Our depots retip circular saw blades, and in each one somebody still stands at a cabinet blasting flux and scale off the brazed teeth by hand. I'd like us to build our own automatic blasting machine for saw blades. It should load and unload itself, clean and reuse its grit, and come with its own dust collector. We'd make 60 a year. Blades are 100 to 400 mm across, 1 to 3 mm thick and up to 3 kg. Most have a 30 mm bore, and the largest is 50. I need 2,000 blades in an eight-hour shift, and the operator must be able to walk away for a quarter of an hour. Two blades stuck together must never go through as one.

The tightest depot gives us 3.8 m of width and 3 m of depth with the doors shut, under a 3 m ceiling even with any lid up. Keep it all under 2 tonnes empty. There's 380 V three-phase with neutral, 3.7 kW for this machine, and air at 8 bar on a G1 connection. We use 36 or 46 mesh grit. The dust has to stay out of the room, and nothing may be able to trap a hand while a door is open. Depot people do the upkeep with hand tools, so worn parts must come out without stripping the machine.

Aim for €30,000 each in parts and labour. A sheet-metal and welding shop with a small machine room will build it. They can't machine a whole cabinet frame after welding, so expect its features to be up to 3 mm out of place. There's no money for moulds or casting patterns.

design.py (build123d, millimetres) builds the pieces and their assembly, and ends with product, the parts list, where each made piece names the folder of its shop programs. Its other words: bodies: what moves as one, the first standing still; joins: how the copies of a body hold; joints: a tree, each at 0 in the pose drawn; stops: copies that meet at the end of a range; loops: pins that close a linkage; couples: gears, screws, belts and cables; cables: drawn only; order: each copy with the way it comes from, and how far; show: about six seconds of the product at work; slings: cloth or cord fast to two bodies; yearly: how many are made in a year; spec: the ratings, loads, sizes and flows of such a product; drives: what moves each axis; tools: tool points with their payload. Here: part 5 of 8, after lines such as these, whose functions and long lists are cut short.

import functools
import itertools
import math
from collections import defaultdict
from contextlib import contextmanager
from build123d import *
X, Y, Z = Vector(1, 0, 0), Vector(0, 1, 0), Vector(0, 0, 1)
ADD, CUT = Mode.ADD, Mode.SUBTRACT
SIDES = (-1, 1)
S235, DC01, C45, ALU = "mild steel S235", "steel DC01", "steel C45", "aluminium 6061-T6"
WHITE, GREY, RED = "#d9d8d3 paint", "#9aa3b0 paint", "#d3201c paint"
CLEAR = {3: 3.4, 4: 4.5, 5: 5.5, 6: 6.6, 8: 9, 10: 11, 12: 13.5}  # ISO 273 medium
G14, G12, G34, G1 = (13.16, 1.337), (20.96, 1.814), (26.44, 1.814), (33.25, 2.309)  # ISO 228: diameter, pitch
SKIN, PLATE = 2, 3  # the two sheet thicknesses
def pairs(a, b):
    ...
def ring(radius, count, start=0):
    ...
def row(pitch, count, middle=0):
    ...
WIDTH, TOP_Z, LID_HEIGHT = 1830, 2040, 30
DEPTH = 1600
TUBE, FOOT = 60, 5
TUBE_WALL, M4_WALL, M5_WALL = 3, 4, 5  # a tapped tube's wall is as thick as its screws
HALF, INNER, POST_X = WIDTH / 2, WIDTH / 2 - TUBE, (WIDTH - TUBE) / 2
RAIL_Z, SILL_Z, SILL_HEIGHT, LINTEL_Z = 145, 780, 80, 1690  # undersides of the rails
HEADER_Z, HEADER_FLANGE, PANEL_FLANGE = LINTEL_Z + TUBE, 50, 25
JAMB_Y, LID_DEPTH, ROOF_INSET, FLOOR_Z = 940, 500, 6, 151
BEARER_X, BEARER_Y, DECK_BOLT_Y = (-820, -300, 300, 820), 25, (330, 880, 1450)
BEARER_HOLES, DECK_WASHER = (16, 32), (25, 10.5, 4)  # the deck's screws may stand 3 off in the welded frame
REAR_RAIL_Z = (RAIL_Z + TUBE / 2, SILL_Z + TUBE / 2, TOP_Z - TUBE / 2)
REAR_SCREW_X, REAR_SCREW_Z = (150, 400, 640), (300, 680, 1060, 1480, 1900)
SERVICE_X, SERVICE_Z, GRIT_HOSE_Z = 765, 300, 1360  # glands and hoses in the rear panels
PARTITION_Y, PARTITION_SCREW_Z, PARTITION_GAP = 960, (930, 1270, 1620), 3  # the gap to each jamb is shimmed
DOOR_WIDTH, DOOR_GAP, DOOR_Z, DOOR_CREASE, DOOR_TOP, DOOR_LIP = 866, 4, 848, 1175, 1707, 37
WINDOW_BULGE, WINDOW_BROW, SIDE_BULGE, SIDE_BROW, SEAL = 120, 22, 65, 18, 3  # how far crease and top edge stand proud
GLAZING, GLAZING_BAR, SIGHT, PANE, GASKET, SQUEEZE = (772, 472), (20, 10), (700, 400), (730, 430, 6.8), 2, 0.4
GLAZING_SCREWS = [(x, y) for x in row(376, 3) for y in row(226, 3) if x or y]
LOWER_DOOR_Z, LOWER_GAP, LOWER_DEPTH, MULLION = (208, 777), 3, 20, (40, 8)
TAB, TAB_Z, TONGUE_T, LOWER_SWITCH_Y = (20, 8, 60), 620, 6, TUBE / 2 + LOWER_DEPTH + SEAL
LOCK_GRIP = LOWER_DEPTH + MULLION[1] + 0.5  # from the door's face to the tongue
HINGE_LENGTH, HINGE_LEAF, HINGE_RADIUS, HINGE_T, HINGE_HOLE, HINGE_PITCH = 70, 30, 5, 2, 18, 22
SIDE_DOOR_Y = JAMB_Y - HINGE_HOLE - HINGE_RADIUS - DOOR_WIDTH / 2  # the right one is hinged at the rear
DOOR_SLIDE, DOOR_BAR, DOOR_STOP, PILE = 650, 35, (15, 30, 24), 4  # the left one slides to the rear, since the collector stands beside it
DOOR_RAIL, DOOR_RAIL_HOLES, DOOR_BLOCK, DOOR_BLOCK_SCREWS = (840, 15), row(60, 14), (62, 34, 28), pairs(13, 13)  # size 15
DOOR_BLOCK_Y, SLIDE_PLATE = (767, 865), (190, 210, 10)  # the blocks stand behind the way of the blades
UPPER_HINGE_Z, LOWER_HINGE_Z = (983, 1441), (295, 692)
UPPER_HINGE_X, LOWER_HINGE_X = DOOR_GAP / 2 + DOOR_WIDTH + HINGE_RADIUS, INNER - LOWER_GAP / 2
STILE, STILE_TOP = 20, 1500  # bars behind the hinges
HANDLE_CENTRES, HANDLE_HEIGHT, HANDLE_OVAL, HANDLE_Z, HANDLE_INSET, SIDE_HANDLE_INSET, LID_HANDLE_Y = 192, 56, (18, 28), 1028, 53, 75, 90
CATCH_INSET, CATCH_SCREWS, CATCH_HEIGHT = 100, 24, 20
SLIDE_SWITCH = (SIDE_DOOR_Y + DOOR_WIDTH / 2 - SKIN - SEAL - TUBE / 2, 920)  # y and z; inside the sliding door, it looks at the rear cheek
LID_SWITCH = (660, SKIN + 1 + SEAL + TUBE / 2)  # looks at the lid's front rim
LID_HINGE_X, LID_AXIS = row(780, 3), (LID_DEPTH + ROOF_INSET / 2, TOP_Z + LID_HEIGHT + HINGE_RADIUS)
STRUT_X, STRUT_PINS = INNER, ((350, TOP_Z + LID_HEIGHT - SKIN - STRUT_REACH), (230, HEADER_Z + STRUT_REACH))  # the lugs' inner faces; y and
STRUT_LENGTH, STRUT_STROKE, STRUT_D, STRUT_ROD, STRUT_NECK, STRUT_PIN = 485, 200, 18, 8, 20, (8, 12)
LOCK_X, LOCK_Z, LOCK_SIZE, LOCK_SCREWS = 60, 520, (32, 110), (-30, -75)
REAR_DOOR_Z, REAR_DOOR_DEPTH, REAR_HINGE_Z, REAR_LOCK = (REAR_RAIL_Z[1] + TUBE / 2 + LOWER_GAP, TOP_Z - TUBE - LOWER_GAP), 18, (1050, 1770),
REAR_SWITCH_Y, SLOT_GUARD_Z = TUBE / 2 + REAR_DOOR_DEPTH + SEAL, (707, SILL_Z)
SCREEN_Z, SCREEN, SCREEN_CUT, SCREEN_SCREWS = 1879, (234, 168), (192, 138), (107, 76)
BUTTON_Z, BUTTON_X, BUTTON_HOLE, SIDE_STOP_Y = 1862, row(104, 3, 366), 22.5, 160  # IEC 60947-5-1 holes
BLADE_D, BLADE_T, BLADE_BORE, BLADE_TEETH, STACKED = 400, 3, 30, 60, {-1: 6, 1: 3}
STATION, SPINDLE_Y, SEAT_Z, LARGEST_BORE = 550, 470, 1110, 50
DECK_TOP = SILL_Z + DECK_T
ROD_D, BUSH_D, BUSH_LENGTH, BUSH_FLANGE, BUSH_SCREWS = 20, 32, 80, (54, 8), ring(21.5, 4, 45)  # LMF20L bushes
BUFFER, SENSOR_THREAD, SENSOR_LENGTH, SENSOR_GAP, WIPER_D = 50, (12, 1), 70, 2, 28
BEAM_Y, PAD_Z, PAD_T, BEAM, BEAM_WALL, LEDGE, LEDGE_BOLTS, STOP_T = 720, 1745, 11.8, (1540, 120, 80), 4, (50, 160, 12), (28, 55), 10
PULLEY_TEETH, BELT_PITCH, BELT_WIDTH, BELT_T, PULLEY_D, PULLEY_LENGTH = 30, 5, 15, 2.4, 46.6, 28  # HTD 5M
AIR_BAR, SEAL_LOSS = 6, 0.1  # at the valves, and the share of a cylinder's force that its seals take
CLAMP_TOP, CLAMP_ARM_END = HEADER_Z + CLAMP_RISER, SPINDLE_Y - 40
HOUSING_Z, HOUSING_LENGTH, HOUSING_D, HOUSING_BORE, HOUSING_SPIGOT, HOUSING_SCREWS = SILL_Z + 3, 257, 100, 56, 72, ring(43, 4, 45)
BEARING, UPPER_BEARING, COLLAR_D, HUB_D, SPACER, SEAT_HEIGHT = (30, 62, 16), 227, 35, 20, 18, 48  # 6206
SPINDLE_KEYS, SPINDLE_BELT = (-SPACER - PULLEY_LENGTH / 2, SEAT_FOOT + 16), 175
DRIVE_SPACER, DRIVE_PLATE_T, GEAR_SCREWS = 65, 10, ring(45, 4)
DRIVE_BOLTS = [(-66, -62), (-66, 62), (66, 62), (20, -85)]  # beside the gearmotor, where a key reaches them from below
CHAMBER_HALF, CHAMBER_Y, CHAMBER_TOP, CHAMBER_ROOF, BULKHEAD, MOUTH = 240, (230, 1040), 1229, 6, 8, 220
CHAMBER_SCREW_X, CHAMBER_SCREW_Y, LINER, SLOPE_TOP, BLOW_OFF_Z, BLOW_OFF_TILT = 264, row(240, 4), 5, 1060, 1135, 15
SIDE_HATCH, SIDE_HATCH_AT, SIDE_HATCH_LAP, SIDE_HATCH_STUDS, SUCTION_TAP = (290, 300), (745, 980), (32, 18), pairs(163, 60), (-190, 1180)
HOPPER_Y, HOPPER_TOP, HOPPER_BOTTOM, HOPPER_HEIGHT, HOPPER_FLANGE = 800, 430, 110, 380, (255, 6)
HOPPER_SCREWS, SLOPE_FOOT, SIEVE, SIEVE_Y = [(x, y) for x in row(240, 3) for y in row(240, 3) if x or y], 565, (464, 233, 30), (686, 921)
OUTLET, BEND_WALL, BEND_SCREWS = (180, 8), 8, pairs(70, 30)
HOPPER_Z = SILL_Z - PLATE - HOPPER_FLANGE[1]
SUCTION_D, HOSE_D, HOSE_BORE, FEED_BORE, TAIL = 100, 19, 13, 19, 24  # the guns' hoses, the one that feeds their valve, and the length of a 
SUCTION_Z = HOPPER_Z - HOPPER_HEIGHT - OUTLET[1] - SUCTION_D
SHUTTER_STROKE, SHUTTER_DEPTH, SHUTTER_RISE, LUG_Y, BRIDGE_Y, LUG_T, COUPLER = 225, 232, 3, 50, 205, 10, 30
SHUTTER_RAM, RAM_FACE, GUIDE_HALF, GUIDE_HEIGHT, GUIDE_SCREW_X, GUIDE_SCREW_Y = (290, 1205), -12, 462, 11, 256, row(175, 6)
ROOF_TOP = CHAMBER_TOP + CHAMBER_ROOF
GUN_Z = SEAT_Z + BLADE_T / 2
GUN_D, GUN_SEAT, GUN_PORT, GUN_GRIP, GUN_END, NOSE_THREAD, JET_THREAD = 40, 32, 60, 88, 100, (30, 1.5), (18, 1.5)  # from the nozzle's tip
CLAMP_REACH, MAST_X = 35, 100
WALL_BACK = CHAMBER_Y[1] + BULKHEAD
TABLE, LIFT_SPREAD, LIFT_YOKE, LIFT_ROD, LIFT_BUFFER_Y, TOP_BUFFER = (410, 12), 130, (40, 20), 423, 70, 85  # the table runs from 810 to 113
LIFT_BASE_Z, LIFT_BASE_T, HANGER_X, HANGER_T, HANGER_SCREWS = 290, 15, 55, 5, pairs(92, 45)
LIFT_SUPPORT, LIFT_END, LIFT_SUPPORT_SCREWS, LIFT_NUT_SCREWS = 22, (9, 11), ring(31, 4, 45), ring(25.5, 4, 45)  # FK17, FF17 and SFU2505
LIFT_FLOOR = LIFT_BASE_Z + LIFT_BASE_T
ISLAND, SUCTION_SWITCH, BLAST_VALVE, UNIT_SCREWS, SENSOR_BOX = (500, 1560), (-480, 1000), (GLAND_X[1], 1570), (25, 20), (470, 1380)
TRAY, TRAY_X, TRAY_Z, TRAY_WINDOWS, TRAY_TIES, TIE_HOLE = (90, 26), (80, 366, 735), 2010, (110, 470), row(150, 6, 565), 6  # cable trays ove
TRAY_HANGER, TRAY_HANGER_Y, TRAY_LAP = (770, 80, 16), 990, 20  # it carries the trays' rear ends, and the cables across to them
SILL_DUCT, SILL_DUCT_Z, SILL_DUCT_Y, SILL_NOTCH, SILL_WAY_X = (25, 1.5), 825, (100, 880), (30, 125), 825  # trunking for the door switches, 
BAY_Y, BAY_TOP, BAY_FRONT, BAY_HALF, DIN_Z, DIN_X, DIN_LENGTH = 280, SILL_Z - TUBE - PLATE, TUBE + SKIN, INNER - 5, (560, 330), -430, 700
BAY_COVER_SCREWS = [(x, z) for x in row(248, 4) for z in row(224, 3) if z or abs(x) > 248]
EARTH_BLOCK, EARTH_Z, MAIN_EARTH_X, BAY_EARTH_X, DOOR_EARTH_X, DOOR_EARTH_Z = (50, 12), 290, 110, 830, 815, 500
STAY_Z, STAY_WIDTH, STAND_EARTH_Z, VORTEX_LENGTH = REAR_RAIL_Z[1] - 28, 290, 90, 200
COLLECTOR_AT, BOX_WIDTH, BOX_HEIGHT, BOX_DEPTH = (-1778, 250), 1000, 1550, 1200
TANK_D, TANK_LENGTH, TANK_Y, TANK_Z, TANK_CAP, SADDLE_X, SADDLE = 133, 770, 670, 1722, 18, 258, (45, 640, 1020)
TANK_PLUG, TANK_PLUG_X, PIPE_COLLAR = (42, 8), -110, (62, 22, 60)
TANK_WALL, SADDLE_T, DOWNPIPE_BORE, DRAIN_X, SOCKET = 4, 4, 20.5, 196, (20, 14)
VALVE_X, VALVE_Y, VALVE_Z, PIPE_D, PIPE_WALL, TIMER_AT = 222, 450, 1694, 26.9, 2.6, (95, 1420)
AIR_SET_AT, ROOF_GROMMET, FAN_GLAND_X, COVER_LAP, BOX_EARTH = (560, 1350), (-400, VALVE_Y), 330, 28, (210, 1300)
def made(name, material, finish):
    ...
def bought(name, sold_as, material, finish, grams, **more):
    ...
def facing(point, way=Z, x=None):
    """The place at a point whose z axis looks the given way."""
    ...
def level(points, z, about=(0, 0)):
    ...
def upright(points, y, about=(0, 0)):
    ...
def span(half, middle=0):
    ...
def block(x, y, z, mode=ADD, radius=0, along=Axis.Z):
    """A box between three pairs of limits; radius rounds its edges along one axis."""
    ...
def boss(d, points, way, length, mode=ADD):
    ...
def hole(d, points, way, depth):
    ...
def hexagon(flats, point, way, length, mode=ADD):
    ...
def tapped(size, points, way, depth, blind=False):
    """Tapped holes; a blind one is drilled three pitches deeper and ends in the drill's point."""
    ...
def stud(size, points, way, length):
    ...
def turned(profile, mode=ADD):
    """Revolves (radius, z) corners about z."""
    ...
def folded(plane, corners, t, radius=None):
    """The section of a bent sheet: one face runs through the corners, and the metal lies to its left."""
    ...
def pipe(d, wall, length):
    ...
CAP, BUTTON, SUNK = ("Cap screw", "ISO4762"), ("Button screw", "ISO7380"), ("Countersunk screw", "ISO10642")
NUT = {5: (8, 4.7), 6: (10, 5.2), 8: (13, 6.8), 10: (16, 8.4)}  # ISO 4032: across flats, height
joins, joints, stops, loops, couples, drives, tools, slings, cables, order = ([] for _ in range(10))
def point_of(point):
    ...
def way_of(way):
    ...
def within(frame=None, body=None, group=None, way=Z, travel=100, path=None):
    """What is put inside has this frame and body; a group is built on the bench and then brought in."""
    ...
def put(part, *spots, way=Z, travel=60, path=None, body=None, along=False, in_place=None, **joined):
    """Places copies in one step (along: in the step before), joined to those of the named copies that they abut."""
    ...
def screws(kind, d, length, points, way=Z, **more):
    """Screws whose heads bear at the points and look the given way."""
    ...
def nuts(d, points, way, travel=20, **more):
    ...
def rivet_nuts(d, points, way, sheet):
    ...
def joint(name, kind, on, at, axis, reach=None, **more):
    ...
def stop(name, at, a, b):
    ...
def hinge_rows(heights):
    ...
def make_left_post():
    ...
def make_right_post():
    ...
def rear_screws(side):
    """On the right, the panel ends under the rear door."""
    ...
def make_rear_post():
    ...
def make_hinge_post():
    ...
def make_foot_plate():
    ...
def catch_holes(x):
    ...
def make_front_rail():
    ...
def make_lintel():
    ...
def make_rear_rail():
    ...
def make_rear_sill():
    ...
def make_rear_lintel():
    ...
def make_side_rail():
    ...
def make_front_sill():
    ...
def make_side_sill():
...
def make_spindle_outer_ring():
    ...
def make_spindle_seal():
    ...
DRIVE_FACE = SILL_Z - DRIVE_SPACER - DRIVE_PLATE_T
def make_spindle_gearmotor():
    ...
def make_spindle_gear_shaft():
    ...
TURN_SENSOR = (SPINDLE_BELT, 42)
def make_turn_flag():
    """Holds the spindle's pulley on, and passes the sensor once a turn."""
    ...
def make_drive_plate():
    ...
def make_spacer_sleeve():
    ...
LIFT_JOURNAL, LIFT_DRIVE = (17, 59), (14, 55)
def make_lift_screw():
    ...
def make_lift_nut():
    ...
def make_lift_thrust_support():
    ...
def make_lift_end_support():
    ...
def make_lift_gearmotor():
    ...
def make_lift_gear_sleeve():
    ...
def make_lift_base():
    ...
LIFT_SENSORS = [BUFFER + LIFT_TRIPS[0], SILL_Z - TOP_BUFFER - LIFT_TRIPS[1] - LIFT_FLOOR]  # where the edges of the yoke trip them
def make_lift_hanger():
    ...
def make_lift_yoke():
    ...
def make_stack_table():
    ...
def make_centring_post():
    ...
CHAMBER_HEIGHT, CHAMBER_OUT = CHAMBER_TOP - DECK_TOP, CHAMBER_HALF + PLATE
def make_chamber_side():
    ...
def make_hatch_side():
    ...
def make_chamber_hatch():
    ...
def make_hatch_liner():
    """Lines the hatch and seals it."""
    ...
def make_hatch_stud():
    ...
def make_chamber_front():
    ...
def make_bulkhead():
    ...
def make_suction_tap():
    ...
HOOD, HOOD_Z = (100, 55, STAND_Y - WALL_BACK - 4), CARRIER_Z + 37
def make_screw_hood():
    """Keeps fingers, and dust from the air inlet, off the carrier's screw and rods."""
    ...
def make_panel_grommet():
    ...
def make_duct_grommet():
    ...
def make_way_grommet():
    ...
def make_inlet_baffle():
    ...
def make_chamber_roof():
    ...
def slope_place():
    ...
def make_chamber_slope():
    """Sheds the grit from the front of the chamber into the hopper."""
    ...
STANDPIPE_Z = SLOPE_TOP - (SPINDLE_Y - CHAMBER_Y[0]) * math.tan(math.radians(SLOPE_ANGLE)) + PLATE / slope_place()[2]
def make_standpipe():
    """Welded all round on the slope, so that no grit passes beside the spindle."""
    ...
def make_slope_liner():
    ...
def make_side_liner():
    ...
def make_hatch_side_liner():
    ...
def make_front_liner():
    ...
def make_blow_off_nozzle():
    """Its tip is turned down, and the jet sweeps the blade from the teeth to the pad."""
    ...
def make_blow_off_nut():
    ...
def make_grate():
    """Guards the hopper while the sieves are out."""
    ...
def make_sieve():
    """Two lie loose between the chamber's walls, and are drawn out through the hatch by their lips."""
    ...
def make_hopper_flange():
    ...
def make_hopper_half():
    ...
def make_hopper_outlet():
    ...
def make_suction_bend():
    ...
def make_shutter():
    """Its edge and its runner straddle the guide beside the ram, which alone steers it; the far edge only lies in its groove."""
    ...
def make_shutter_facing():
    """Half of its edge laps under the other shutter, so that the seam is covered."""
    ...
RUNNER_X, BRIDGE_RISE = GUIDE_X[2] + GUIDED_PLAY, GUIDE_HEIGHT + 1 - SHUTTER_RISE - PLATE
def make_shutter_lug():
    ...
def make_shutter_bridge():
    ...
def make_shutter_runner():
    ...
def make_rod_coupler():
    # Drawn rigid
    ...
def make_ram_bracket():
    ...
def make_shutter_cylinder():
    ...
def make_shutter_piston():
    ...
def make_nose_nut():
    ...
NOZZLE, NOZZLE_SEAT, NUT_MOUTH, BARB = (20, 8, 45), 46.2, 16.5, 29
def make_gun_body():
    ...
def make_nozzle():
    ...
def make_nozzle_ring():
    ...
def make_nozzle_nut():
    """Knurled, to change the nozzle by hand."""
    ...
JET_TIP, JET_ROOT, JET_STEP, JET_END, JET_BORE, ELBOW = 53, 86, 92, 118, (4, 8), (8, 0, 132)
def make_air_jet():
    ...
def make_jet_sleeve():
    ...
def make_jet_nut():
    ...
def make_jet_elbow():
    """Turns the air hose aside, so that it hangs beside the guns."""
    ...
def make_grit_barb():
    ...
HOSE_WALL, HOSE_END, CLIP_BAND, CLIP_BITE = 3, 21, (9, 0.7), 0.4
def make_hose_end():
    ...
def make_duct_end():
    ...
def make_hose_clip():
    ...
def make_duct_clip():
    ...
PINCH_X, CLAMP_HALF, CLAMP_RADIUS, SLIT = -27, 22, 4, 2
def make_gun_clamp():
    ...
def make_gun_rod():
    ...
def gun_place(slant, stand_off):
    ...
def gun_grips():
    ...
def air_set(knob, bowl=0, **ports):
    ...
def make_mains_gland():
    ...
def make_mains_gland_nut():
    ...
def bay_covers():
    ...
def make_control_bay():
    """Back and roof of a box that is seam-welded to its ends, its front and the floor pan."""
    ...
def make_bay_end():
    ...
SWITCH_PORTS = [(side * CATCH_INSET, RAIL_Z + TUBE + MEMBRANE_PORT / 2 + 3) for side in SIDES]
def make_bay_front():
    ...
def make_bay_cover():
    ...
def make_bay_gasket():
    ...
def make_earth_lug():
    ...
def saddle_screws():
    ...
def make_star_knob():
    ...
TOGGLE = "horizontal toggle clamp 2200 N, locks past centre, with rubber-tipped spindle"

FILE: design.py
@bought("Toggle tip", TOGGLE, "rubber CR", "black rubber", 3)
def make_toggle_tip():
    with BuildPart() as part:
        turned([(0, 0), (7, 0), (9, 2), (9, 8), (0, 8)])
    return part.part


@made("Tank shell", S235, "white paint")
def make_tank_shell():
    with BuildPart() as part:
        pipe(TANK_D, TANK_WALL, TANK_LENGTH)
        hole(21, [(0, -TANK_D / 2, z) for z in row(2 * VALVE_X, 2, TANK_LENGTH / 2)], Y, 10)
        hole(12, [(TANK_D / 2, 0, TANK_LENGTH / 2 + DRAIN_X)], -X, 10)  # drain, at the bottom
        hole(12, [(0, TANK_D / 2, TANK_LENGTH / 2)], -Y, 10)  # safety valve, at the back
        hole(21, [(-TANK_D / 2, 0, TANK_LENGTH / 2 + TANK_PLUG_X)], X, 10)  # inspection plug, on top
    return part.part


def tank_cap(port):
    r, spigot = TANK_D / 2, 8
    with BuildPart() as part:
        with BuildSketch(Plane.XZ):
            Polygon((0, -spigot), (r - TANK_WALL - 0.3, -spigot), (r - TANK_WALL - 0.3, 0), (r, 0), (r, 13), (18, TANK_CAP), (0, TANK_CAP), align=None)
            fillet(vertices().sort_by_distance((r, 13, 0))[0], 9)
        revolve(axis=Axis.Z)
        if port:
            tapped(G12, [(0, 0, TANK_CAP)], -Z, TANK_CAP + spigot)
    return part.part


@made("Tank cap", S235, "white paint")
def make_tank_cap():
    return tank_cap(False)


@made("Tank inlet cap", S235, "white paint")
def make_tank_inlet_cap():
    return tank_cap(True)


STUB_REACH = TANK_Y - TANK_D / 2 - VALVE_Y - 30


@made("Tank stub", S235, "white paint")
def make_tank_stub():
    return washer(PIPE_D, PIPE_D - 2 * PIPE_WALL, STUB_REACH)


@made("Tank saddle", S235, WHITE)
def make_tank_saddle():
    (width, front, back), top = SADDLE, TANK_Z - TANK_D / 2 - BOX_HEIGHT - SADDLE_T
    with BuildPart() as part:
        extrude(folded(Plane.YZ, [(front - 40, 0), (front + SADDLE_T, 0), (front + SADDLE_T, top), (back - SADDLE_T, top), (back - SADDLE_T, 0), (back + 40, 0)], SADDLE_T), width / 2, both=True)
        hole(CLEAR[5], [(0, y, 0) for _, y in saddle_screws()[:2]], Z, SADDLE_T)
    return part.part


@bought("Tank fitting", "push-in pneumatic fitting G1/2, 16 mm tube, straight", "brass", "brass", 90)
def make_tank_fitting():
    with BuildPart() as part:
        stud(G12, [(0, 0, 0)], -Z, 12)
        boss(24, [(0, 0, 0)], Z, 20)
        hexagon(27, (0, 0, 20), Z, 16)
        boss(23, [(0, 0, 36)], Z, 24)
        Hole(6)
    return part.part


@bought("Tank socket", "weld socket G1/4, steel", "mild steel", "white paint", 20)
def make_tank_socket():
    with BuildPart() as part:
        boss(SOCKET[0], [(0, 0, 0)], Z, SOCKET[1])
        tapped(G14, [(0, 0, SOCKET[1])], -Z, SOCKET[1])
    return part.part

@bought("Tank plug", "weld-on saddle boss for pipe 133, with a flush G3/4 inspection plug, steel", "mild steel", "white paint", 95)
def make_tank_plug():
    d, height = TANK_PLUG
    with BuildPart() as part:
        boss(d, [(0, 0, height - 2)], -Z, 2 * height)
        boss(32, [(0, 0, 0)], Z, height)
        hexagon(12, (0, 0, height), -Z, 6, CUT)
        hole(TANK_D, [(-d, 0, -TANK_D / 2)], X, 2 * d)
    return part.part


@bought("Pipe collar", "weld-on bulkhead union for 3/4 inch pipe, steel", "mild steel", "white paint", 560)
def make_pipe_collar():
    d, foot, height = PIPE_COLLAR
    with BuildPart() as part:
        turned([(0, 0), (d / 2, 0), (d / 2, foot - 2), (d / 2 - 2, foot), (17, foot), (17, height), (0, height)])
        hexagon(36, (0, 0, height - 4), -Z, 22)
        Hole(PIPE_D / 2 + 0.1)
    return part.part


@bought("Drain cock", "drain cock G1/4, brass, 16 bar", "brass", "brass", 45)
def make_drain_cock():
    with BuildPart() as part:
        stud(G14, [(0, 0, 0)], -Z, 9)
        hexagon(17, (0, 0, 0), Z, 26)
        boss(9, [(0, 0, 26)], Z, 14)
        block(span(3), (8, 20), span(10, 14))  # thumb lever
    return part.part


@bought("Safety valve", "safety valve G1/4, brass, set to 9 bar, with lifting ring", "brass", "brass", 60)
def make_safety_valve():
    with BuildPart() as part:
        stud(G14, [(0, 0, 0)], -Z, 9)
        hexagon(19, (0, 0, 0), Z, 10)
        turned([(0, 10), (8.5, 10), (8.5, 42), (3, 44), (3, 48), (7, 48), (7, 54), (0, 54)])
    return part.part


PULSE = "right-angle diaphragm pulse valve G3/4, 24 V DC 18 W, with compression inlet"


@bought("Pulse valve", PULSE, "aluminium A380", "aluminium", 650)
def make_pulse_valve():
    inlet = TANK_Z - VALVE_Z
    with BuildPart() as part:
        turned([(0, 0), (19, 0), (19, 14), (29, 28), (31, 54), (45, 58), (45, 72), (30, 76), (22, 88), (11, 90), (11, 96), (0, 96)])
        boss(40, [(0, 0, inlet)], Y, 55)
        for x, y in ring(38, 6):
            hexagon(9, (x, y, 72), Z, 6)
        boss(14, [(0, 0, inlet)], -X, 38)  # pilot exhaust
        hole(PIPE_D + 0.1, [(0, 29, inlet)], Y, 26)
        hole(20, [(0, 0, inlet)], Y, 30)
        hole(20, [(0, 0, 0)], Z, 45)
        tapped(G34, [(0, 0, 0)], Z, 17)
    return part.part


@bought("Pulse coil", PULSE, "PA6", "black plastic", 160)
def make_pulse_coil():
    with BuildPart() as part:
        block((-16, 24), span(19), (96, 136), radius=6)
        block((-36, -16), span(14), (102, 130), radius=3, along=Axis.X)  # plug
        hexagon(14, (4, 0, 136), Z, 5)
    return part.part


TIMER = "pulse timer 24 V, 2 outputs, with 400 V through terminals, in an IP65 box"


@bought("Timer box", TIMER, "ABS", "light grey plastic", 380)
def make_timer_box():
    with BuildPart() as part:
        block(span(52), span(66), (0, 36), radius=6)
        tapped(5, level(pairs(*UNIT_SCREWS), 0), Z, 12)
    return part.part


@bought("Timer lid", TIMER, "PC", "black plastic", 120)
def make_timer_lid():
    with BuildPart() as part:
        block(span(55), span(76, -4), (36, 62), radius=10)
        chamfer(part.edges().group_by(Axis.Z)[-1], 5)
    return part.part


@bought("Pulse regulator", "filter regulator G1/2 with gauge, 10 bar", "aluminium", "aluminium", 700)
def make_pulse_regulator():
    with BuildPart() as part:
        air_set(50, bowl=50, ports=[], rear=False)
    return part.part


# ---------------------------------------------------------------- Order of assembly

def side_frame(side):
    """A side wall seen as the front is: -y looks out, and the origin is under the side door's middle."""
    return Pos(side * HALF, SIDE_DOOR_Y, 0) * Rot(0, 0, side * 90)


def weld_frame():
    """MIG welded throughout; sheets are stitched to the tubes."""
    welded, mid = [], TUBE / 2

    def weld(part, *spots, **move):
        names = put(part, *spots, weld=list(welded), **move)
        welded.extend(names)
        return names

    weld(make_front_rail(), (-INNER, mid, RAIL_Z + mid))
    weld(make_left_post(), (-POST_X, mid, FOOT), way=-X)
    weld(make_right_post(), (POST_X, mid, FOOT), way=X)
    weld(make_front_sill(), (-INNER, mid, SILL_Z + SILL_HEIGHT / 2), way=-Y, travel=70)
    lintel = weld(make_lintel(), (-INNER, mid, LINTEL_Z + mid), way=-Y, travel=70)
    weld(make_side_rail(), *[(side * POST_X, TUBE, z + mid) for side in SIDES for z in (RAIL_Z, LINTEL_Z)], way=Y)
    weld(make_side_sill(), *[(side * POST_X, TUBE, SILL_Z + SILL_HEIGHT / 2) for side in SIDES], way=Y)
    for side, post in zip(SIDES, (make_rear_post(), make_hinge_post())):
        weld(post, (side * POST_X, DEPTH - mid, FOOT), way=Y)
    for z, rail in zip(REAR_RAIL_Z, (make_rear_rail(), make_rear_sill(), make_rear_lintel())):
        weld(rail, (-INNER, DEPTH - mid, z), way=Y, travel=70)
    weld(make_foot_plate(), *level(pairs(POST_X, DEPTH / 2 - mid), 0, (0, DEPTH / 2)), way=-Z)
    for side, post in zip(SIDES, (make_jamb(), make_hinge_jamb())):
        weld(post, Pos(side * POST_X, JAMB_Y, SILL_Z + SILL_HEIGHT) * Rot(0, 0, 90 - side * 90), way=X * side, travel=70)
    put(make_slide_plate(), facing((-HALF, 0, 0), X), way=-X, weld=["Jamb-1", "Side sill-1"])
    weld(make_bearer(), *[(x, BEARER_Y, SILL_Z - mid) for x in BEARER_X], way=Y, travel=DEPTH)
    weld(make_ledge(), *[Pos(side * INNER, BEAM_Y, PAD_Z - LEDGE[2]) * Rot(0, 0, 90 + side * 90) for side in SIDES], travel=400)
    arm = weld(make_clamp_arm(), (0, TUBE, LINTEL_Z + mid), travel=400)
    stool = put(make_clamp_riser(), (0, CLAMP_ARM_END - mid, HEADER_Z), weld=arm, travel=400)
    put(make_clamp_plate(), (0, SPINDLE_Y, CLAMP_TOP), weld=stool, travel=400)
    weld(make_control_bay(), (0, BAY_Y, 0), way=-Z, travel=800)
    weld(make_bay_front(), (0, BAY_FRONT, 0), way=-Z, travel=800)
    weld(make_bay_end(), *[(side * (BAY_HALF - PLATE / 2), 0, 0) for side in SIDES], way=-Z, travel=800)
    put(make_slot_guard(), (0, TUBE, 0), way=-Y, travel=100, weld=["Bay front-1"])
    weld(make_mullion(), (0, LOWER_DEPTH, RAIL_Z + TUBE), way=-Y)
    put(make_strut_lug(), *[facing((side * STRUT_X, STRUT_PINS[1][0], HEADER_Z), Z, X * side) for side in SIDES], travel=400, weld=welded)
    weld(make_floor_pan(), (0, DEPTH / 2, FLOOR_Z), way=-Z, travel=200)
    for side, panel, top in ((-1, make_upper_side_panel(), make_left_header()), (1, make_service_panel(), make_right_header())):
        weld(make_panel_strip(), *[side_opening(side) * Pos(0, y) for y in STRIP_ROWS], way=X * side)
        weld(panel, facing((side * HALF, *[sum(ends) / 2 for ends in UPPER_PANEL]), X * -side), way=X * side)
        weld(top, Pos(side * HALF, DEPTH / 2, HEADER_Z) * Rot(0, 0, side * 90), way=X * side)
    weld(make_control_header(), (0, 0, HEADER_Z), way=-Y)
    trays = weld(make_cable_tray(), *[(x, 0, TRAY_Z) for x in TRAY_X], path=[Y * 60, Z * 200])
    roof = put(make_roof(), facing((0, (DEPTH + LID_DEPTH) / 2, TOP_Z + LID_HEIGHT), -Z), weld=["Left header-1", "Right header-1", "Rear lintel-1"])
    put(make_tray_hanger(), (TRAY_HANGER_X, TRAY_HANGER_Y, TRAY_Z - SKIN), path=[Z * -120, Y * 800], weld=roof + trays)
    fit_earth(stand_earth(-POST_X, DEPTH, Y), ["Rear post-1"])


def fit_cable_ways():
    windows = [(x, TRAY_WINDOWS[0]) for x in TRAY_X] + [(TRAY_X[0], TRAY_WINDOWS[1])]
    put(make_way_grommet(), *[facing(p, -Z) for p in level(windows, TRAY_Z + SKIN)], travel=100, snap=[f"Cable tray-{k}" for k in (1, 2, 3)])
    half, sills = SILL_DUCT[0] / 2, ["Front sill-1", "Side sill-1", "Side sill-2", "Rear sill-1"]
    for side, notched_end in zip(SIDES, SILL_DUCT_Y[::-1]):
        put(make_sill_trunking(), Pos(side, TUBE + half, SILL_DUCT_Z) * Rot(0, 0, 90 - side * 90), path=[Z * 100, Y * -200], glue=sills)
        put(make_sill_trunking(), Pos(side * (INNER - half), notched_end, SILL_DUCT_Z) * Rot(0, 0, side * 90), path=[Z * 270, X * side * 200], glue=sills)
    put(make_sill_trunking(), (20, DEPTH - TUBE - half, SILL_DUCT_Z), path=[Z * 40, Y * 200], glue=sills)


def fit_header():
    by_the_door = [Z * -80, Y * -400, Z * 300]
    with within(facing((0, 0, SCREEN_Z), -Y)):
        put(make_touchscreen())
        put(make_display(), along=True)
        screws(BUTTON, 4, 8, level(pairs(*SCREEN_SCREWS), -SKIN), -Z, path=by_the_door)
    spots = [facing((x, 0, BUTTON_Z), -Y) for x in BUTTON_X] + [facing((HALF, SIDE_STOP_Y, BUTTON_Z), X)]
    heads = [(make_start_bezel(), make_start_cap()), (make_selector_bezel(), make_selector_knob())] + 2 * [(make_stop_collar(), make_stop_head())]
    for spot, (collar, head), body in zip(spots, heads, (None, "selector", None, None)):
        with within(spot):
            unit = put(collar) + put(head, body=body, along=True)
            if body:
                joint(body, "hinge", "frame", (0, 0, 0), Z, (0, 90), holds_by=unit)
            put(make_contact_block(), (0, 0, -SKIN), path=by_the_door)


def door_earth(hand):
    return facing((hand * DOOR_EARTH_X, SKIN, DOOR_EARTH_Z), Y, -Z)


def bay_earth(x, y=BAY_Y):
    return facing((x, y, EARTH_Z), -Y, Z)


def box_earth():
    return facing((-BOX_WIDTH / 2, *BOX_EARTH), -X, Z)


def stand_earth(x, y, way):
    return facing((x, y, STAND_EARTH_Z), way, Z)


def fit_earth(place, sheet, travel=20):
    """A block with the lug of one earth wire, which leaves along x."""
    with within(place):
        put(make_earth_block(), travel=travel, weld=sheet)
        put(make_earth_lug(), (0, 0, EARTH_BLOCK[1]), travel=travel)
        screws(BUTTON, 5, 12, [(0, 0, EARTH_BLOCK[1] + 1)], path=[Z * travel])


def fit_handle(middle, way, along):
    put(make_handle(), facing(middle, way, along), way=way)
    screws(CAP, 8, 16, [Vector(middle) + along * s - way * SKIN for s in row(HANDLE_CENTRES, 2)], -way)


def hinge_place(x, z, hand):
    return Pos(x, -HINGE_RADIUS, z) * Rot(0, 90 - hand * 90, 0)


def fit_hinges(x, heights, hand, turn):
    """Hinges on a door that lies on the bench; turn is the angle between door leaf and frame face, and a turned leaf has a stile behind it."""
    for z in heights:
        with within(hinge_place(x, z, hand) * Rot(0, 0, turn)):
            put(make_hinge_door_leaf(), way=-Y)
            put(make_hinge_frame_leaf(), Rot(0, 0, -turn), body="frame", along=True)
            screws(BUTTON, 5, 12 if turn else 10, [(-HINGE_HOLE, HINGE_RADIUS - HINGE_T, k) for k in hinge_rows([0])], -Y)
            if not turn:
                nuts(5, [(-HINGE_HOLE, HINGE_RADIUS + SKIN, k) for k in hinge_rows([0])], Y, travel=8)


def fit_door_switch(x, y, z):
    switch = put(make_door_switch(), (x, y, z))
    screws(CAP, 4, 30, [(k, y, z + CATCH_HEIGHT) for k in catch_holes(x)])
    return switch[0]


def hang_door(name, x, heights, hand, swing, leaf, shut_on, held_by, screw=10, **more):
    screws(BUTTON, 5, screw, [(x + hand * HINGE_HOLE, -HINGE_T, z) for z in hinge_rows(heights)], -Y)
    joint(name, "hinge", "frame", (x, -HINGE_RADIUS, heights[0]), Z * hand, (0, swing), holds_by=held_by, **more)
    stop(name, 0, leaf, shut_on)


def fit_lock(name, door):
    unit = put(make_lock_case()) + put(make_lock_handle(), body=name, along=True)
    screws(BUTTON, 4, 8, [(0, y, -SKIN) for y in LOCK_SCREWS], -Z)
    joint(name, "hinge", door, (0, 0, 0), Z, (0, 90), holds_by=unit)


def fit_tongue(turn=0, **move):
    behind = -LOCK_GRIP - TONGUE_T
    tongue = put(make_lock_tongue(), Pos(0, 0, behind) * Rot(0, 0, turn), way=-Z, **move)
    put(make_end_washer_m5(), (0, 0, behind - 2), way=-Z, **move)
    screws(BUTTON, 5, 10, [(0, 0, behind - 2)], -Z, **move)
    return tongue


def glaze(skin):
    with within(window_plane().location * Pos(0, 0, SKIN)):
        x, y = GLAZING_SCREWS[-1]
        put(make_long_glazing_bar(), *[(0, side * y, 0) for side in SIDES], weld=skin)
        put(make_short_glazing_bar(), *[Pos(side * x, 0, 0) * Rot(0, 0, 90) for side in SIDES], weld=skin)
        tape = put(make_pane_gasket(), glue=skin)  # self-adhesive
        pane = put(make_pane(), (0, 0, GASKET - SQUEEZE), glue=tape)
        put(make_pane_gasket(), (0, 0, GLAZING_BAR[1] - GASKET), glue=pane)
        put(make_pane_frame(), (0, 0, GLAZING_BAR[1]))
        screws(BUTTON, 5, 10, level(GLAZING_SCREWS, GLAZING_BAR[1] + SKIN))


def fit_upper_door(name, hand, skin, cheeks, bulge, inset, glazed):
    axis = hand * (DOOR_WIDTH / 2 + HINGE_RADIUS)
    switch = fit_door_switch(hand * (CATCH_INSET - DOOR_WIDTH / 2), TUBE / 2, SILL_Z + SILL_HEIGHT)
    with within(body=name, group=name, way=-Y):
        leaf = put(skin)
        ends = [put(part, (side * (DOOR_WIDTH - SKIN) / 2, 0, 0), way=X * side, weld=leaf) for part, side in zip(cheeks, (hand, -hand))]
        put(make_door_stile(), (hand * (DOOR_WIDTH / 2 - SKIN - STILE / 2), -HINGE_RADIUS - HINGE_HOLE, 0), path=[Z + Y * 7.5, Z * (DOOR_LIP - 1), Y * 60], weld=ends[0] + leaf)
        if glazed:
            glaze(leaf)
        fit_handle((hand * (inset - DOOR_WIDTH / 2), -bulge, HANDLE_Z), -Y, Z)
        fit_hinges(axis, UPPER_HINGE_Z, hand, 90)
    hang_door(name, axis, UPPER_HINGE_Z, hand, 90, leaf[0], switch, [switch, leaf[0]])


def fit_sliding_door(name):
    """The door leaves its switch head-on, and so opens the guard circuit with the first of its travel."""
    with within(facing((SIDE_DOOR_Y - SLIDE_SWITCH[0], 0, SLIDE_SWITCH[1]), -Y, -Z)):
        put(make_shim(), *[(x, 0, 0) for x in catch_holes(0)], travel=20)  # lift the switch over the felt
        switch = fit_door_switch(0, 0, PARTITION_GAP)
    on_bar = facing((0, -DOOR_BLOCK[2], HANDLE_Z), Y)
    with within(body=name, group=name, way=-Y):
        leaf = put(make_left_side_door())
        ends = [put(make_side_cheek(), (side * (DOOR_WIDTH - SKIN) / 2, 0, 0), way=X * side, weld=leaf)[0] for side in SIDES]
        with within(on_bar):
            put(make_door_bar(), (SKIN - DOOR_WIDTH / 2, 0, -DOOR_BAR / 2), travel=70, weld=leaf + ends)
            rail = put(make_door_rail(), (DOOR_RAIL_X, 0, 0), travel=40)
            blocks = put(make_door_block(), *[(x, 0, 0) for x in DOOR_BLOCK_X], body="frame", along=True)
            screws(CAP, 4, 16, [(x, 0, DOOR_RAIL[1] - 5) for x in door_rail_screws()])
        fit_handle((DOOR_WIDTH / 2 - SIDE_HANDLE_INSET, -SIDE_BULGE, HANDLE_Z), -Y, Z)
    screws(CAP, 4, 16, [(SIDE_DOOR_Y - y, SLIDE_PLATE[2], z) for y, z in door_block_screws()], Y, path=[Y * 90, X * 1300])
    joint(name, "slide", "frame", (sum(DOOR_BLOCK_X) / 2, -DOOR_BLOCK[2] / 2, HANDLE_Z), -X, (0, DOOR_SLIDE), holds_by=[switch, ends[0]])
    for end, runner in zip((0, DOOR_SLIDE), blocks[::-1]):
        stop(name, end, rail[0], runner)


def fit_doors():
    with within(side_frame(-1)):
        put(make_side_seal(), way=-Y, glue=["Left post-1", "Side sill-1", "Side rail-2", "Jamb-1"])
        fit_sliding_door("left side door")
    put(make_front_seal(), way=-Y, glue=["Front sill-1", "Lintel-1", "Left post-1", "Right post-1"])
    for hand, side, window in ((-1, "left", make_left_window_door()), (1, "right", make_right_window_door())):
        with within(Pos(hand * (DOOR_GAP + DOOR_WIDTH) / 2, 0, 0)):
            fit_upper_door(f"{side} window door", hand, window, (make_window_hinge_cheek(), make_window_cheek()), WINDOW_BULGE, HANDLE_INSET, True)
    with within(side_frame(1)):
        put(make_side_seal(), way=-Y, glue=["Right post-1", "Side sill-2", "Side rail-4", "Hinge jamb-1"])
        fit_upper_door("right side door", 1, make_right_side_door(), (make_side_hinge_cheek(), make_side_cheek()), SIDE_BULGE, SIDE_HANDLE_INSET, False)
    switch, _ = [fit_door_switch(x, LOWER_SWITCH_Y, RAIL_Z + TUBE) for x, _ in SWITCH_PORTS]  # one for each leaf
    for x, z in bay_covers():
        with within(facing((x, BAY_FRONT, z), -Y)):
            put(make_bay_gasket(), travel=100, glue=["Bay front-1"])  # self-adhesive
            put(make_bay_cover(), (0, 0, GASKET - SQUEEZE), travel=100)
            screws(BUTTON, 5, 10, level(BAY_COVER_SCREWS, GASKET - SQUEEZE + SKIN))
    fit_lower_doors(switch)


def fit_lower_doors(switch):
    """The right door is hung and given its tongue; the left one is then hooked behind it by its tab, and swung in."""
    lock, tab, right = facing((LOCK_X, 0, LOCK_Z), -Y), Vector(-DOOR_GAP / 2, LOWER_DEPTH - 0.5, TAB_Z), "right lower door"

    def fit_leaf(hand, door):
        leaf = put(door, facing((hand * FLAT_DOOR_X, 0, sum(LOWER_DOOR_Z) / 2), Y))
        fit_earth(door_earth(hand), leaf)
        fit_hinges(hand * LOWER_HINGE_X, LOWER_HINGE_Z, hand, 0)
        return leaf

    with within(body=right, group=right, way=-Y):
        leaf = fit_leaf(1, make_right_lower_door())
        with within(lock):
            fit_lock("lock", right)
    hang_door(right, LOWER_HINGE_X, LOWER_HINGE_Z, 1, 175, leaf[0], "Mullion-1", ["Lock tongue-1", "Mullion-1"], after={"lock": 90})
    with within(lock, body="lock"):
        fit_tongue(path=[Z * -12, X * -300, Z * 300])
    with within(body="left lower door", group="left lower door", path=[X * -25, Y * -100]):
        leaf = fit_leaf(-1, make_left_lower_door())
        put(make_door_tab(), tab, way=X, weld=leaf)
    order[-1]["turn"] = {"at": point_of(tab + X * TAB[0]), "axis": way_of(Z), "angle": 1.6}
    hang_door("left lower door", -LOWER_HINGE_X, LOWER_HINGE_Z, -1, 175, leaf[0], switch, [switch, leaf[0]], after={"lock": 90, right: 90})


def lid_swing():
    """The lid's angle when its gas springs are fully out."""
    lid, frame = (Vector(pin) - Vector(LID_AXIS) for pin in STRUT_PINS)
    spread = math.acos((lid.length ** 2 + frame.length ** 2 - STRUT_LENGTH ** 2) / (2 * lid.length * frame.length))
    return round(math.degrees(spread) - lid.get_angle(frame), 2)


def fit_lid():
    top, struts = TOP_Z + LID_HEIGHT, ((-1, "left gas spring"), (1, "right gas spring"))
    hinge_line = facing((0, LID_AXIS[0], top), X, -Y)
    upper, lower = (Vector(0, *pin) for pin in STRUT_PINS)
    down, eye_x = (lower - upper).normalized(), STRUT_X - STRUT_PIN[1] / 2
    rivet_nuts(5, [(x, LID_AXIS[0] + HINGE_HOLE, top) for x in hinge_rows(LID_HINGE_X)], Z, "Roof-1")
    rivet_nuts(4, [(x, LID_SWITCH[1], TOP_Z) for x in catch_holes(LID_SWITCH[0])], Z, "Control header-1")
    switch, units = fit_door_switch(*LID_SWITCH, TOP_Z), []
    with within(body="lid", group="lid", travel=400):
        lid = put(make_lid(), facing((0, LID_DEPTH / 2, top), -Z))
        put(make_strut_lug(), *[facing((side * STRUT_X, upper.Y, top - SKIN), -Z, X * side) for side in SIDES], way=-Z, weld=lid)
        fit_handle((0, LID_HANDLE_Y, top), Z, X)
        with within(hinge_line):
            fit_hinges(0, LID_HINGE_X, -1, 0)
        for side, name in struts:
            tube = put(make_gas_spring_tube(), facing(upper + X * side * eye_x, down), body=name, way=-Z)
            units.append(tube + put(make_gas_spring_rod(), facing(lower + X * side * eye_x, down), body=f"{name} rod", along=True))
            put(make_shoulder_screw(), facing(upper + X * side * STRUT_X, X * -side), path=[X * side * -40, Z * -100])
    with within(hinge_line):
        hang_door("lid", 0, LID_HINGE_X, -1, lid_swing(), lid[0], "Left post-1", [switch, lid[0]], screw=12)
    for (side, name), unit in zip(struts, units):
        put(make_shoulder_screw(), facing(lower + X * side * STRUT_X, X * -side), path=[X * side * -30, Z * 60, Y * 1400])
        joint(name, "hinge", "lid", upper + X * side * eye_x, X)
        joint(f"{name} rod", "slide", name, lower + X * side * eye_x, down)
        loops.append({"between": [f"{name} rod", "frame"], "at": point_of(lower + X * side * eye_x), "axis": way_of(X)})
        stop("lid", lid_swing(), *unit)


def stay_screws():
    return [(-x, REAR_RAIL_Z[1]) for x in REAR_SCREW_X[1:]]


def fit_rear_door():
    name = "rear door"
    with within(Pos(0, DEPTH, 0) * Rot(0, 0, 180)):
        switch = fit_door_switch(-CATCH_INSET, REAR_SWITCH_Y, REAR_RAIL_Z[1] + TUBE / 2)
        with within(body=name, group=name, way=-Y):
            leaf = put(make_rear_door(), facing((-FLAT_DOOR_X, 0, sum(REAR_DOOR_Z) / 2), Y))
            fit_hinges(-LOWER_HINGE_X, REAR_HINGE_Z, -1, 0)
            with within(facing(upright([REAR_LOCK], 0)[0], -Y)):
                fit_lock("rear lock", name)
                with within(body="rear lock"):
                    tongue = fit_tongue(180)
        hang_door(name, -LOWER_HINGE_X, REAR_HINGE_Z, -1, 175, leaf[0], switch, tongue + ["Rear panel-1"], after={"rear lock": 90})


def close_cabinet():
    for side in SIDES:
        with within(side_opening(side)):
            put(make_lower_side_panel())
            screws(BUTTON, 5, 10, level(SIDE_PANEL_SCREWS, SKIN))
    backs = []
    for side, name, panel in ((1, "right back", make_lower_rear_panel()), (-1, "left back", make_rear_panel())):
        with within(group=name, way=Y):
            backs += put(panel, (0, DEPTH, 0), way=Y)
            put(make_mains_gland(), facing((side * SERVICE_X, DEPTH + SKIN, SERVICE_Z), Y), way=Y)
            put(make_mains_gland_nut(), facing((side * SERVICE_X, DEPTH, SERVICE_Z), -Y), way=-Y)
        screws(BUTTON, 5, 10, upright([spot for spot in rear_screws(side) if spot not in stay_screws()], DEPTH + SKIN), Y)
    put(make_panel_grommet(), *[facing(p, -Y) for p in upright(grit_ports(), DEPTH + SKIN)], way=Y, snap=backs)
    put(make_duct_grommet(), facing((0, DEPTH + SKIN, SUCTION_Z), -Y), way=Y, snap=backs)


def fit_sensor(face, way, seat):
    """A proximity switch whose body runs the given way, locked by a nut seat mm from its face."""
    put(make_proximity_switch(), facing(face, way), way=way, travel=SENSOR_LENGTH)
    put(make_sensor_nut(), facing(Vector(face) + way * seat, way), way=way, travel=SENSOR_LENGTH + 15)


def fit_bush(flange_end, way, from_body_side):
    with within(facing(flange_end, way)):
        side = Z if from_body_side else -Z
        bush = put(make_ball_bush(), way=side, travel=BUSH_LENGTH + 5)
        screws(CAP, 5, 16, level(BUSH_SCREWS, BUSH_FLANGE[1] * from_body_side), side)
    return bush


def fit_hose(tip, tail, hose, clip):
    """Pushes a hose over the tail whose tip is at the given place, and clips it."""
    with within(tip * Pos(0, 0, -HOSE_END)):
        end = put(hose, travel=HOSE_END + 4, press=tail)
        put(clip, (0, 0, 1), travel=HOSE_END + 4, clamp=end)


def drive(name, by, rated, peak, speed, **more):
    drives.append({"joint": name, "by": by, "rated": rated, "peak": peak, "speed": speed, **more})


def air_drive(name, by, bore, rod, speed):
    """A cylinder gives least when it pulls: the air on its piston less its rod, at best without the seals' share."""
    pull = AIR_BAR / 10 * math.pi / 4 * (bore ** 2 - rod ** 2)
    drive(name, by, int(pull * (1 - SEAL_LOSS)), int(pull), speed)


def fit_hopper():
    outlet_z = SUCTION_Z + SUCTION_D
    with within(Pos(0, HOPPER_Y, 0)):
        put(make_grate(), (0, 0, SILL_Z - PLATE), way=-Z)
        with within(group="hopper", way=-Z):
            rim = put(make_hopper_flange(), (0, 0, HOPPER_Z))
            first = put(make_hopper_half(), (0, 0, HOPPER_Z), way=-Z, weld=rim)
            second = put(make_hopper_half(), Pos(0, 0, HOPPER_Z) * Rot(0, 0, 180), way=-Z, weld=rim + first)
            put(make_hopper_outlet(), (0, 0, outlet_z), way=-Z, weld=first + second)
            bend = put(make_suction_bend(), (0, 0, outlet_z), way=-Z)
            screws(CAP, 8, 16, level(BEND_SCREWS, outlet_z - OUTLET[1]), -Z)
            fit_hose(facing((0, SUCTION_D + 50, SUCTION_Z), Y, -X), bend, make_duct_end(), make_duct_clip())
        screws(CAP, 6, 20, level(HOPPER_SCREWS, HOPPER_Z), -Z)

def fit_spindle():
    belt_z = 10 - SPACER - PULLEY_LENGTH
    with within(Pos(0, SPINDLE_Y, HOUSING_Z)):
        with within(group="spindle unit"):
            housing = put(make_spindle_housing())
            put(make_spindle_outer_ring(), (0, 0, UPPER_BEARING), press=housing)
            inner = put(make_spindle_inner_ring(), (0, 0, UPPER_BEARING), body="spindle", along=True)
            shaft = put(make_spindle(), body="spindle", travel=330, press=inner)
            put(make_bearing_spacer(), (0, 0, BEARING[2]), body="spindle", way=-Z, travel=280)
            put(make_spindle_outer_ring(), way=-Z, travel=70, press=housing)
            put(make_spindle_inner_ring(), body="spindle", along=True, press=shaft)
            put(make_spindle_seal(), (0, 0, HOUSING_LENGTH - 8), travel=70, press=housing)
        screws(CAP, 6, 25, level(HOUSING_SCREWS, SILL_Z - HOUSING_Z), -Z)
        with within(body="spindle"):
            put(make_spindle_spacer(), (0, 0, -SPACER), way=-Z)
            put(make_key_6(), *[(0, 0, z) for z in SPINDLE_KEYS], way=X, travel=10)
            driven = put(make_spindle_pulley(), (0, 0, belt_z), way=-Z)
            put(make_turn_flag(), (0, 0, -SPACER - PULLEY_LENGTH - 3), way=-Z)
            screws(CAP, 8, 16, [(0, 0, -SPACER - PULLEY_LENGTH - 3)], -Z)
    with within(Pos(-SPINDLE_BELT, SPINDLE_Y, DRIVE_FACE)):
        seat = HOUSING_Z + belt_z - DRIVE_FACE
        with within(group="spindle drive", way=-Z):
            case = put(make_spindle_gearmotor())
            output = put(make_spindle_gear_shaft(), body="spindle drive", along=True)
            put(make_drive_plate(), travel=80)
            screws(CAP, 6, 20, level(GEAR_SCREWS, DRIVE_PLATE_T))
            with within(body="spindle drive"):
                put(make_key_6(), (0, 0, seat + PULLEY_LENGTH / 2 - 10), way=X, travel=10)
                driver = put(make_spindle_pulley(), (0, 0, seat))
                put(make_end_washer_m8(), (0, 0, seat + PULLEY_LENGTH - 10))
                screws(CAP, 8, 16, [(0, 0, seat + PULLEY_LENGTH - 7)])
            put(make_spacer_sleeve(), *level(DRIVE_BOLTS, DRIVE_PLATE_T))
            face = seat - 10 - PLATE - SENSOR_GAP
            fit_sensor((*TURN_SENSOR, face), -Z, face)
        put(make_deck_washer(), *level(DRIVE_BOLTS, -DECK_WASHER[2]), way=-Z, travel=200)
        screws(CAP, 10, 90, level(DRIVE_BOLTS, -DECK_WASHER[2]), -Z)
        strap = put(make_spindle_belt(), (0, 0, seat), in_place="wound")
        joint("spindle drive", "hinge", "frame", (0, 0, seat), Z)
        joint("spindle", "hinge", "frame", (SPINDLE_BELT, 0, seat), Z)
    couples.append({"follows": "spindle drive", "drive": "spindle", "between": driver + driven, "belt": strap[0]})
    drive("spindle", case + output, 10, 15, 270)  # what the belt carries: the inverter limits the gearmotor to it


def fit_stack_lift(side, name):
    table_top = SEAT_Z + BLADE_T * (side < 0) - BLADE_T * STACKED[side]
    yoke_top = table_top - TABLE[1] - LIFT_ROD
    yoke_z, rods, rotor = yoke_top - LIFT_YOKE[1], [(0, k * LIFT_SPREAD) for k in SIDES], f"{name} screw"
    with within(Pos(side * STATION, SPINDLE_Y, 0)):
        for x, y in rods:
            fit_bush((x, y, SILL_Z), -Z, True)
        put(make_rod_wiper(), *level(rods, DECK_TOP), press=["Deck-1"])
        put(make_lift_end_support(), facing((0, 0, SILL_Z), -Z), way=-Z)
        screws(CAP, 6, 20, level(LIFT_SUPPORT_SCREWS, SILL_Z - LIFT_END[0]), -Z)
        upper = put(make_long_buffer(), *[facing((0, k * LIFT_BUFFER_Y, SILL_Z), -Z) for k in SIDES], way=-Z)
        with within(group=name, way=-Z, travel=120):
            with within(Pos(0, 0, LIFT_BASE_Z) * Rot(0, 0, 90)):
                case = put(make_lift_gearmotor())
                sleeve = put(make_lift_gear_sleeve(), body=rotor, along=True)
            put(make_lift_base(), (0, 0, LIFT_BASE_Z))
            screws(CAP, 6, 25, level(GEAR_SCREWS, LIFT_FLOOR))
            with within(group=f"{name} spindle", travel=130):
                screw = put(make_lift_screw(), Pos(0, 0, LIFT_FLOOR + LIFT_SUPPORT) * Rot(0, 0, 90), body=rotor)
                nut = put(make_lift_nut(), (0, 0, yoke_z), body=name, along=True)
                put(make_lift_thrust_support(), (0, 0, LIFT_FLOOR), way=-Z, travel=130)
                put(make_key_5(), Pos(0, 0, LIFT_FLOOR + LIFT_SUPPORT - LIFT_JOURNAL[1] - LIFT_DRIVE[1] / 2) * Rot(0, 0, 90), body=rotor, way=Y, travel=10)
            screws(CAP, 6, 35, level(LIFT_SUPPORT_SCREWS, LIFT_FLOOR + LIFT_SUPPORT))
            lower = put(make_buffer(), *[(0, k * LIFT_BUFFER_Y, LIFT_FLOOR) for k in SIDES])
            yoke = put(make_lift_yoke(), (0, 0, yoke_z), body=name, travel=150)
            screws(CAP, 6, 25, level(LIFT_NUT_SCREWS, yoke_z - 10), -Z, body=name)
            put(make_lift_hanger(), *[Pos(0, 0, LIFT_FLOOR) * Rot(0, 0, turn) for turn in (0, 180)], travel=470)
            screws(CAP, 8, 20, level(HANGER_SCREWS, LIFT_FLOOR + HANGER_T))
            for z in LIFT_SENSORS:
                fit_sensor((side * (LIFT_YOKE[0] + SENSOR_GAP), 0, LIFT_FLOOR + z), X * side, HANGER_X + HANGER_T - LIFT_YOKE[0] - SENSOR_GAP)
        screws(CAP, 8, 20, level(HANGER_SCREWS, SILL_Z - HANGER_T), -Z)
        with within(body=name):
            put(make_lift_rod(), *level(rods, yoke_top), travel=150)
            screws(CAP, 8, 35, level(rods, yoke_z), -Z)
            table = put(make_stack_table(), (0, 0, table_top - TABLE[1]))
            screws(SUNK, 8, 25, level(rods, table_top))
        put(make_centring_post(), (0, 0, DECK_TOP), travel=350)
        reach = (LIFT_FLOOR + BUFFER - yoke_z, SILL_Z - TOP_BUFFER - yoke_top)
        joint(name, "slide", "frame", (0, 0, table_top), Z, reach)
        joint(rotor, "hinge", "frame", (0, 0, LIFT_FLOOR), Z)
        tools.append({"on": table[0], "at": point_of((0, 0, table_top)), "payload_kg": 285})
    stop(name, reach[0], yoke[0], lower[0])
    stop(name, reach[1], yoke[0], upper[0])
    couples.append({"follows": rotor, "drive": name, "ratio": -360 / 5, "between": screw + nut, "unit": True})
    drive(name, case + sleeve, 6000, 9000, 19, brake=True)
    return table_top, table


def fit_deck():
    with within(group="deck", path=[Z * 70, Y * 300, Z * 600, Y * 1400]):
        put(make_deck(), (0, 0, SILL_Z))
        fit_hopper()
        fit_spindle()
        tables = {side: fit_stack_lift(side, name) for side, name in ((-1, "raw lift"), (1, "finished lift"))}
    seats, from_behind = level(deck_bolts(), SILL_Z - TUBE_WALL - DECK_WASHER[2]), [Z * -85, Y * 1400]
    put(make_deck_washer(), *seats, path=from_behind)
    screws(CAP, 10, 25, seats, -Z, path=from_behind)
    put(make_deck_seal(), (0, TUBE, DECK_TOP), path=[Z * 100, Y * -200], glue=["Front sill-1"])
    return tables


def fit_gun(k, gun):
    with within(gun_place(*gun), group=f"gun {k}", way=-X):
        body = put(make_gun_body())
        put(make_nozzle_ring(), (0, 0, (NOZZLE[2] + NOZZLE_SEAT) / 2), way=-Z)
        put(make_nozzle(), way=-Z)
        put(make_nozzle_nut(), way=-Z)
        with within(group=f"jet {k}"):
            jet = put(make_air_jet())
            put(make_jet_sleeve(), (0, 0, JET_TIP + 5), way=-Z, press=jet)
        put(make_jet_nut(), (0, 0, GUN_END))
        barb = put(make_grit_barb(), facing((-GUN_D / 2, 0, GUN_PORT), -X), way=-X)
        put(make_gun_clamp(), (0, 0, GUN_GRIP), clamp=body)
        screws(CAP, 6, 35, [(PINCH_X, CLAMP_HALF, GUN_GRIP)], Y)
        put(make_gun_rod(), facing((CLAMP_REACH, 0, GUN_GRIP), X), way=X)
        fit_hose(facing(Vector(ELBOW) + X * TAIL, X), put(make_jet_elbow()), make_hose_end(), make_hose_clip())
        fit_hose(facing((-GUN_D / 2 - BARB, 0, GUN_PORT), -X), barb, make_hose_end(), make_hose_clip())
    screws(CAP, 8, 20, [gun_grips()[k - 1] + X * (MAST_X + 10)], X)
    return body


def fit_shutter(name, turn):
    with within(Pos(0, SPINDLE_Y, 0) * Rot(0, 0, turn)):
        with within(facing((SHUTTER_RAM[0], RAM_FACE, SHUTTER_RAM[1]), Y)):
            barrel = put(make_shutter_cylinder(), way=-Z, travel=290)
            piston = put(make_shutter_piston(), body=name, along=True)
            put(make_nose_nut(), (0, 0, 8), travel=270)
        rod_end = Vector(SHUTTER_RAM[0], SHUTTER_STROKE + LUG_Y - COUPLER, SHUTTER_RAM[1])
        nuts(8, [rod_end - Y * NUT[8][1]], Y, body=name)
        put(make_rod_coupler(), facing(rod_end, Y), body=name, way=Y)
        with within(Pos(0, SHUTTER_STROKE, ROOF_TOP + SHUTTER_RISE), body=name, group=name, way=Y, travel=260):
            plate = put(make_shutter())
            arms = put(make_shutter_lug(), (0, LUG_Y, PLATE), weld=plate) + put(make_shutter_bridge(), (0, BRIDGE_Y, PLATE), weld=plate)
            put(make_shutter_runner(), (RUNNER_X, 0, PLATE + BRIDGE_RISE), way=-Z, weld=arms)
            put(make_shutter_facing(), way=-Z, glue=plate)
        joint(name, "slide", "frame", (0, SHUTTER_STROKE, ROOF_TOP), Y, (-SHUTTER_STROKE, 0))
    for end in (-SHUTTER_STROKE, 0):
        stop(name, end, piston[0], barrel[0])
    air_drive(name, barrel + piston, 20, 8, 500)


def hatch_place():
    return facing((CHAMBER_OUT, *SIDE_HATCH_AT), X)


def weld_chamber():
    middle = Pos(0, sum(CHAMBER_Y) / 2, DECK_TOP)
    wall = put(make_bulkhead(), (0, CHAMBER_Y[1], DECK_TOP))
    sides = put(make_chamber_side(), middle * Rot(0, 0, 180), way=-Y, weld=wall) + put(make_hatch_side(), middle, way=-Y, weld=wall)
    put(make_hatch_stud(), *[hatch_place() * Pos(spot) for spot in SIDE_HATCH_STUDS], way=X, weld=sides)
    slope = put(make_chamber_slope(), slope_place()[0], travel=450, weld=sides)
    put(make_standpipe(), (0, SPINDLE_Y, STANDPIPE_Z), travel=450, weld=slope)
    front = put(make_chamber_front(), (0, CHAMBER_Y[0], DECK_TOP), way=-Y, weld=sides)
    put(make_ram_bracket(), *[Pos(0, SPINDLE_Y, 0) * Rot(0, 0, turn) * Pos(SHUTTER_RAM[0], RAM_FACE, SHUTTER_RAM[1]) for turn in (0, 180)], weld=sides)
    put(make_inlet_baffle(), (145, WALL_BACK, GUN_Z), way=Y, weld=wall)
    put(make_screw_hood(), (0, WALL_BACK + HOOD[2] / 2, HOOD_Z), way=Y, weld=wall)
    put(make_chamber_roof(), (0, SPINDLE_Y, CHAMBER_TOP), weld=wall + sides + front)
    for side, liner in ((-1, make_side_liner()), (1, make_hatch_side_liner())):
        put(make_slope_liner(), (side * (CHAMBER_HALF - LINER / 2), 0, 0), path=[X * side * -100, Y * 30, Z * 450], glue=sides)
        put(liner, (side * (CHAMBER_HALF - LINER / 2), 0, 0), path=[X * side * -10, Z * -450], glue=sides)
    put(make_front_liner(), (0, CHAMBER_Y[0], BLOW_OFF_Z), path=[Y * 200, Z * 250], glue=front)
    put(make_blow_off_nozzle(), facing((0, CHAMBER_Y[0] - PLATE, BLOW_OFF_Z), -Y), way=-Y)
    put(make_blow_off_nut(), facing((0, CHAMBER_Y[0], BLOW_OFF_Z), Y), path=[Y * 120, Z * 250])
    put(make_suction_tap(), facing(upright([SUCTION_TAP], WALL_BACK)[0], Y), way=Y)


def close_chamber():
    for y in SIEVE_Y[::-1]:
        put(make_sieve(), (0, y, DECK_TOP), path=[Z * 40, Y * (SIDE_HATCH_AT[0] - y), Z * 30, X * 1300], rests=["Deck-1"])
    with within(hatch_place()):
        with within(group="hatch", path=[Z * 75, Y * 55, X * -1200]):
            hatch = put(make_chamber_hatch(), (0, 0, LINER))
            put(make_hatch_liner(), way=-Z, glue=hatch)
        put(make_star_knob(), *level(SIDE_HATCH_STUDS, LINER + PLATE), travel=30)
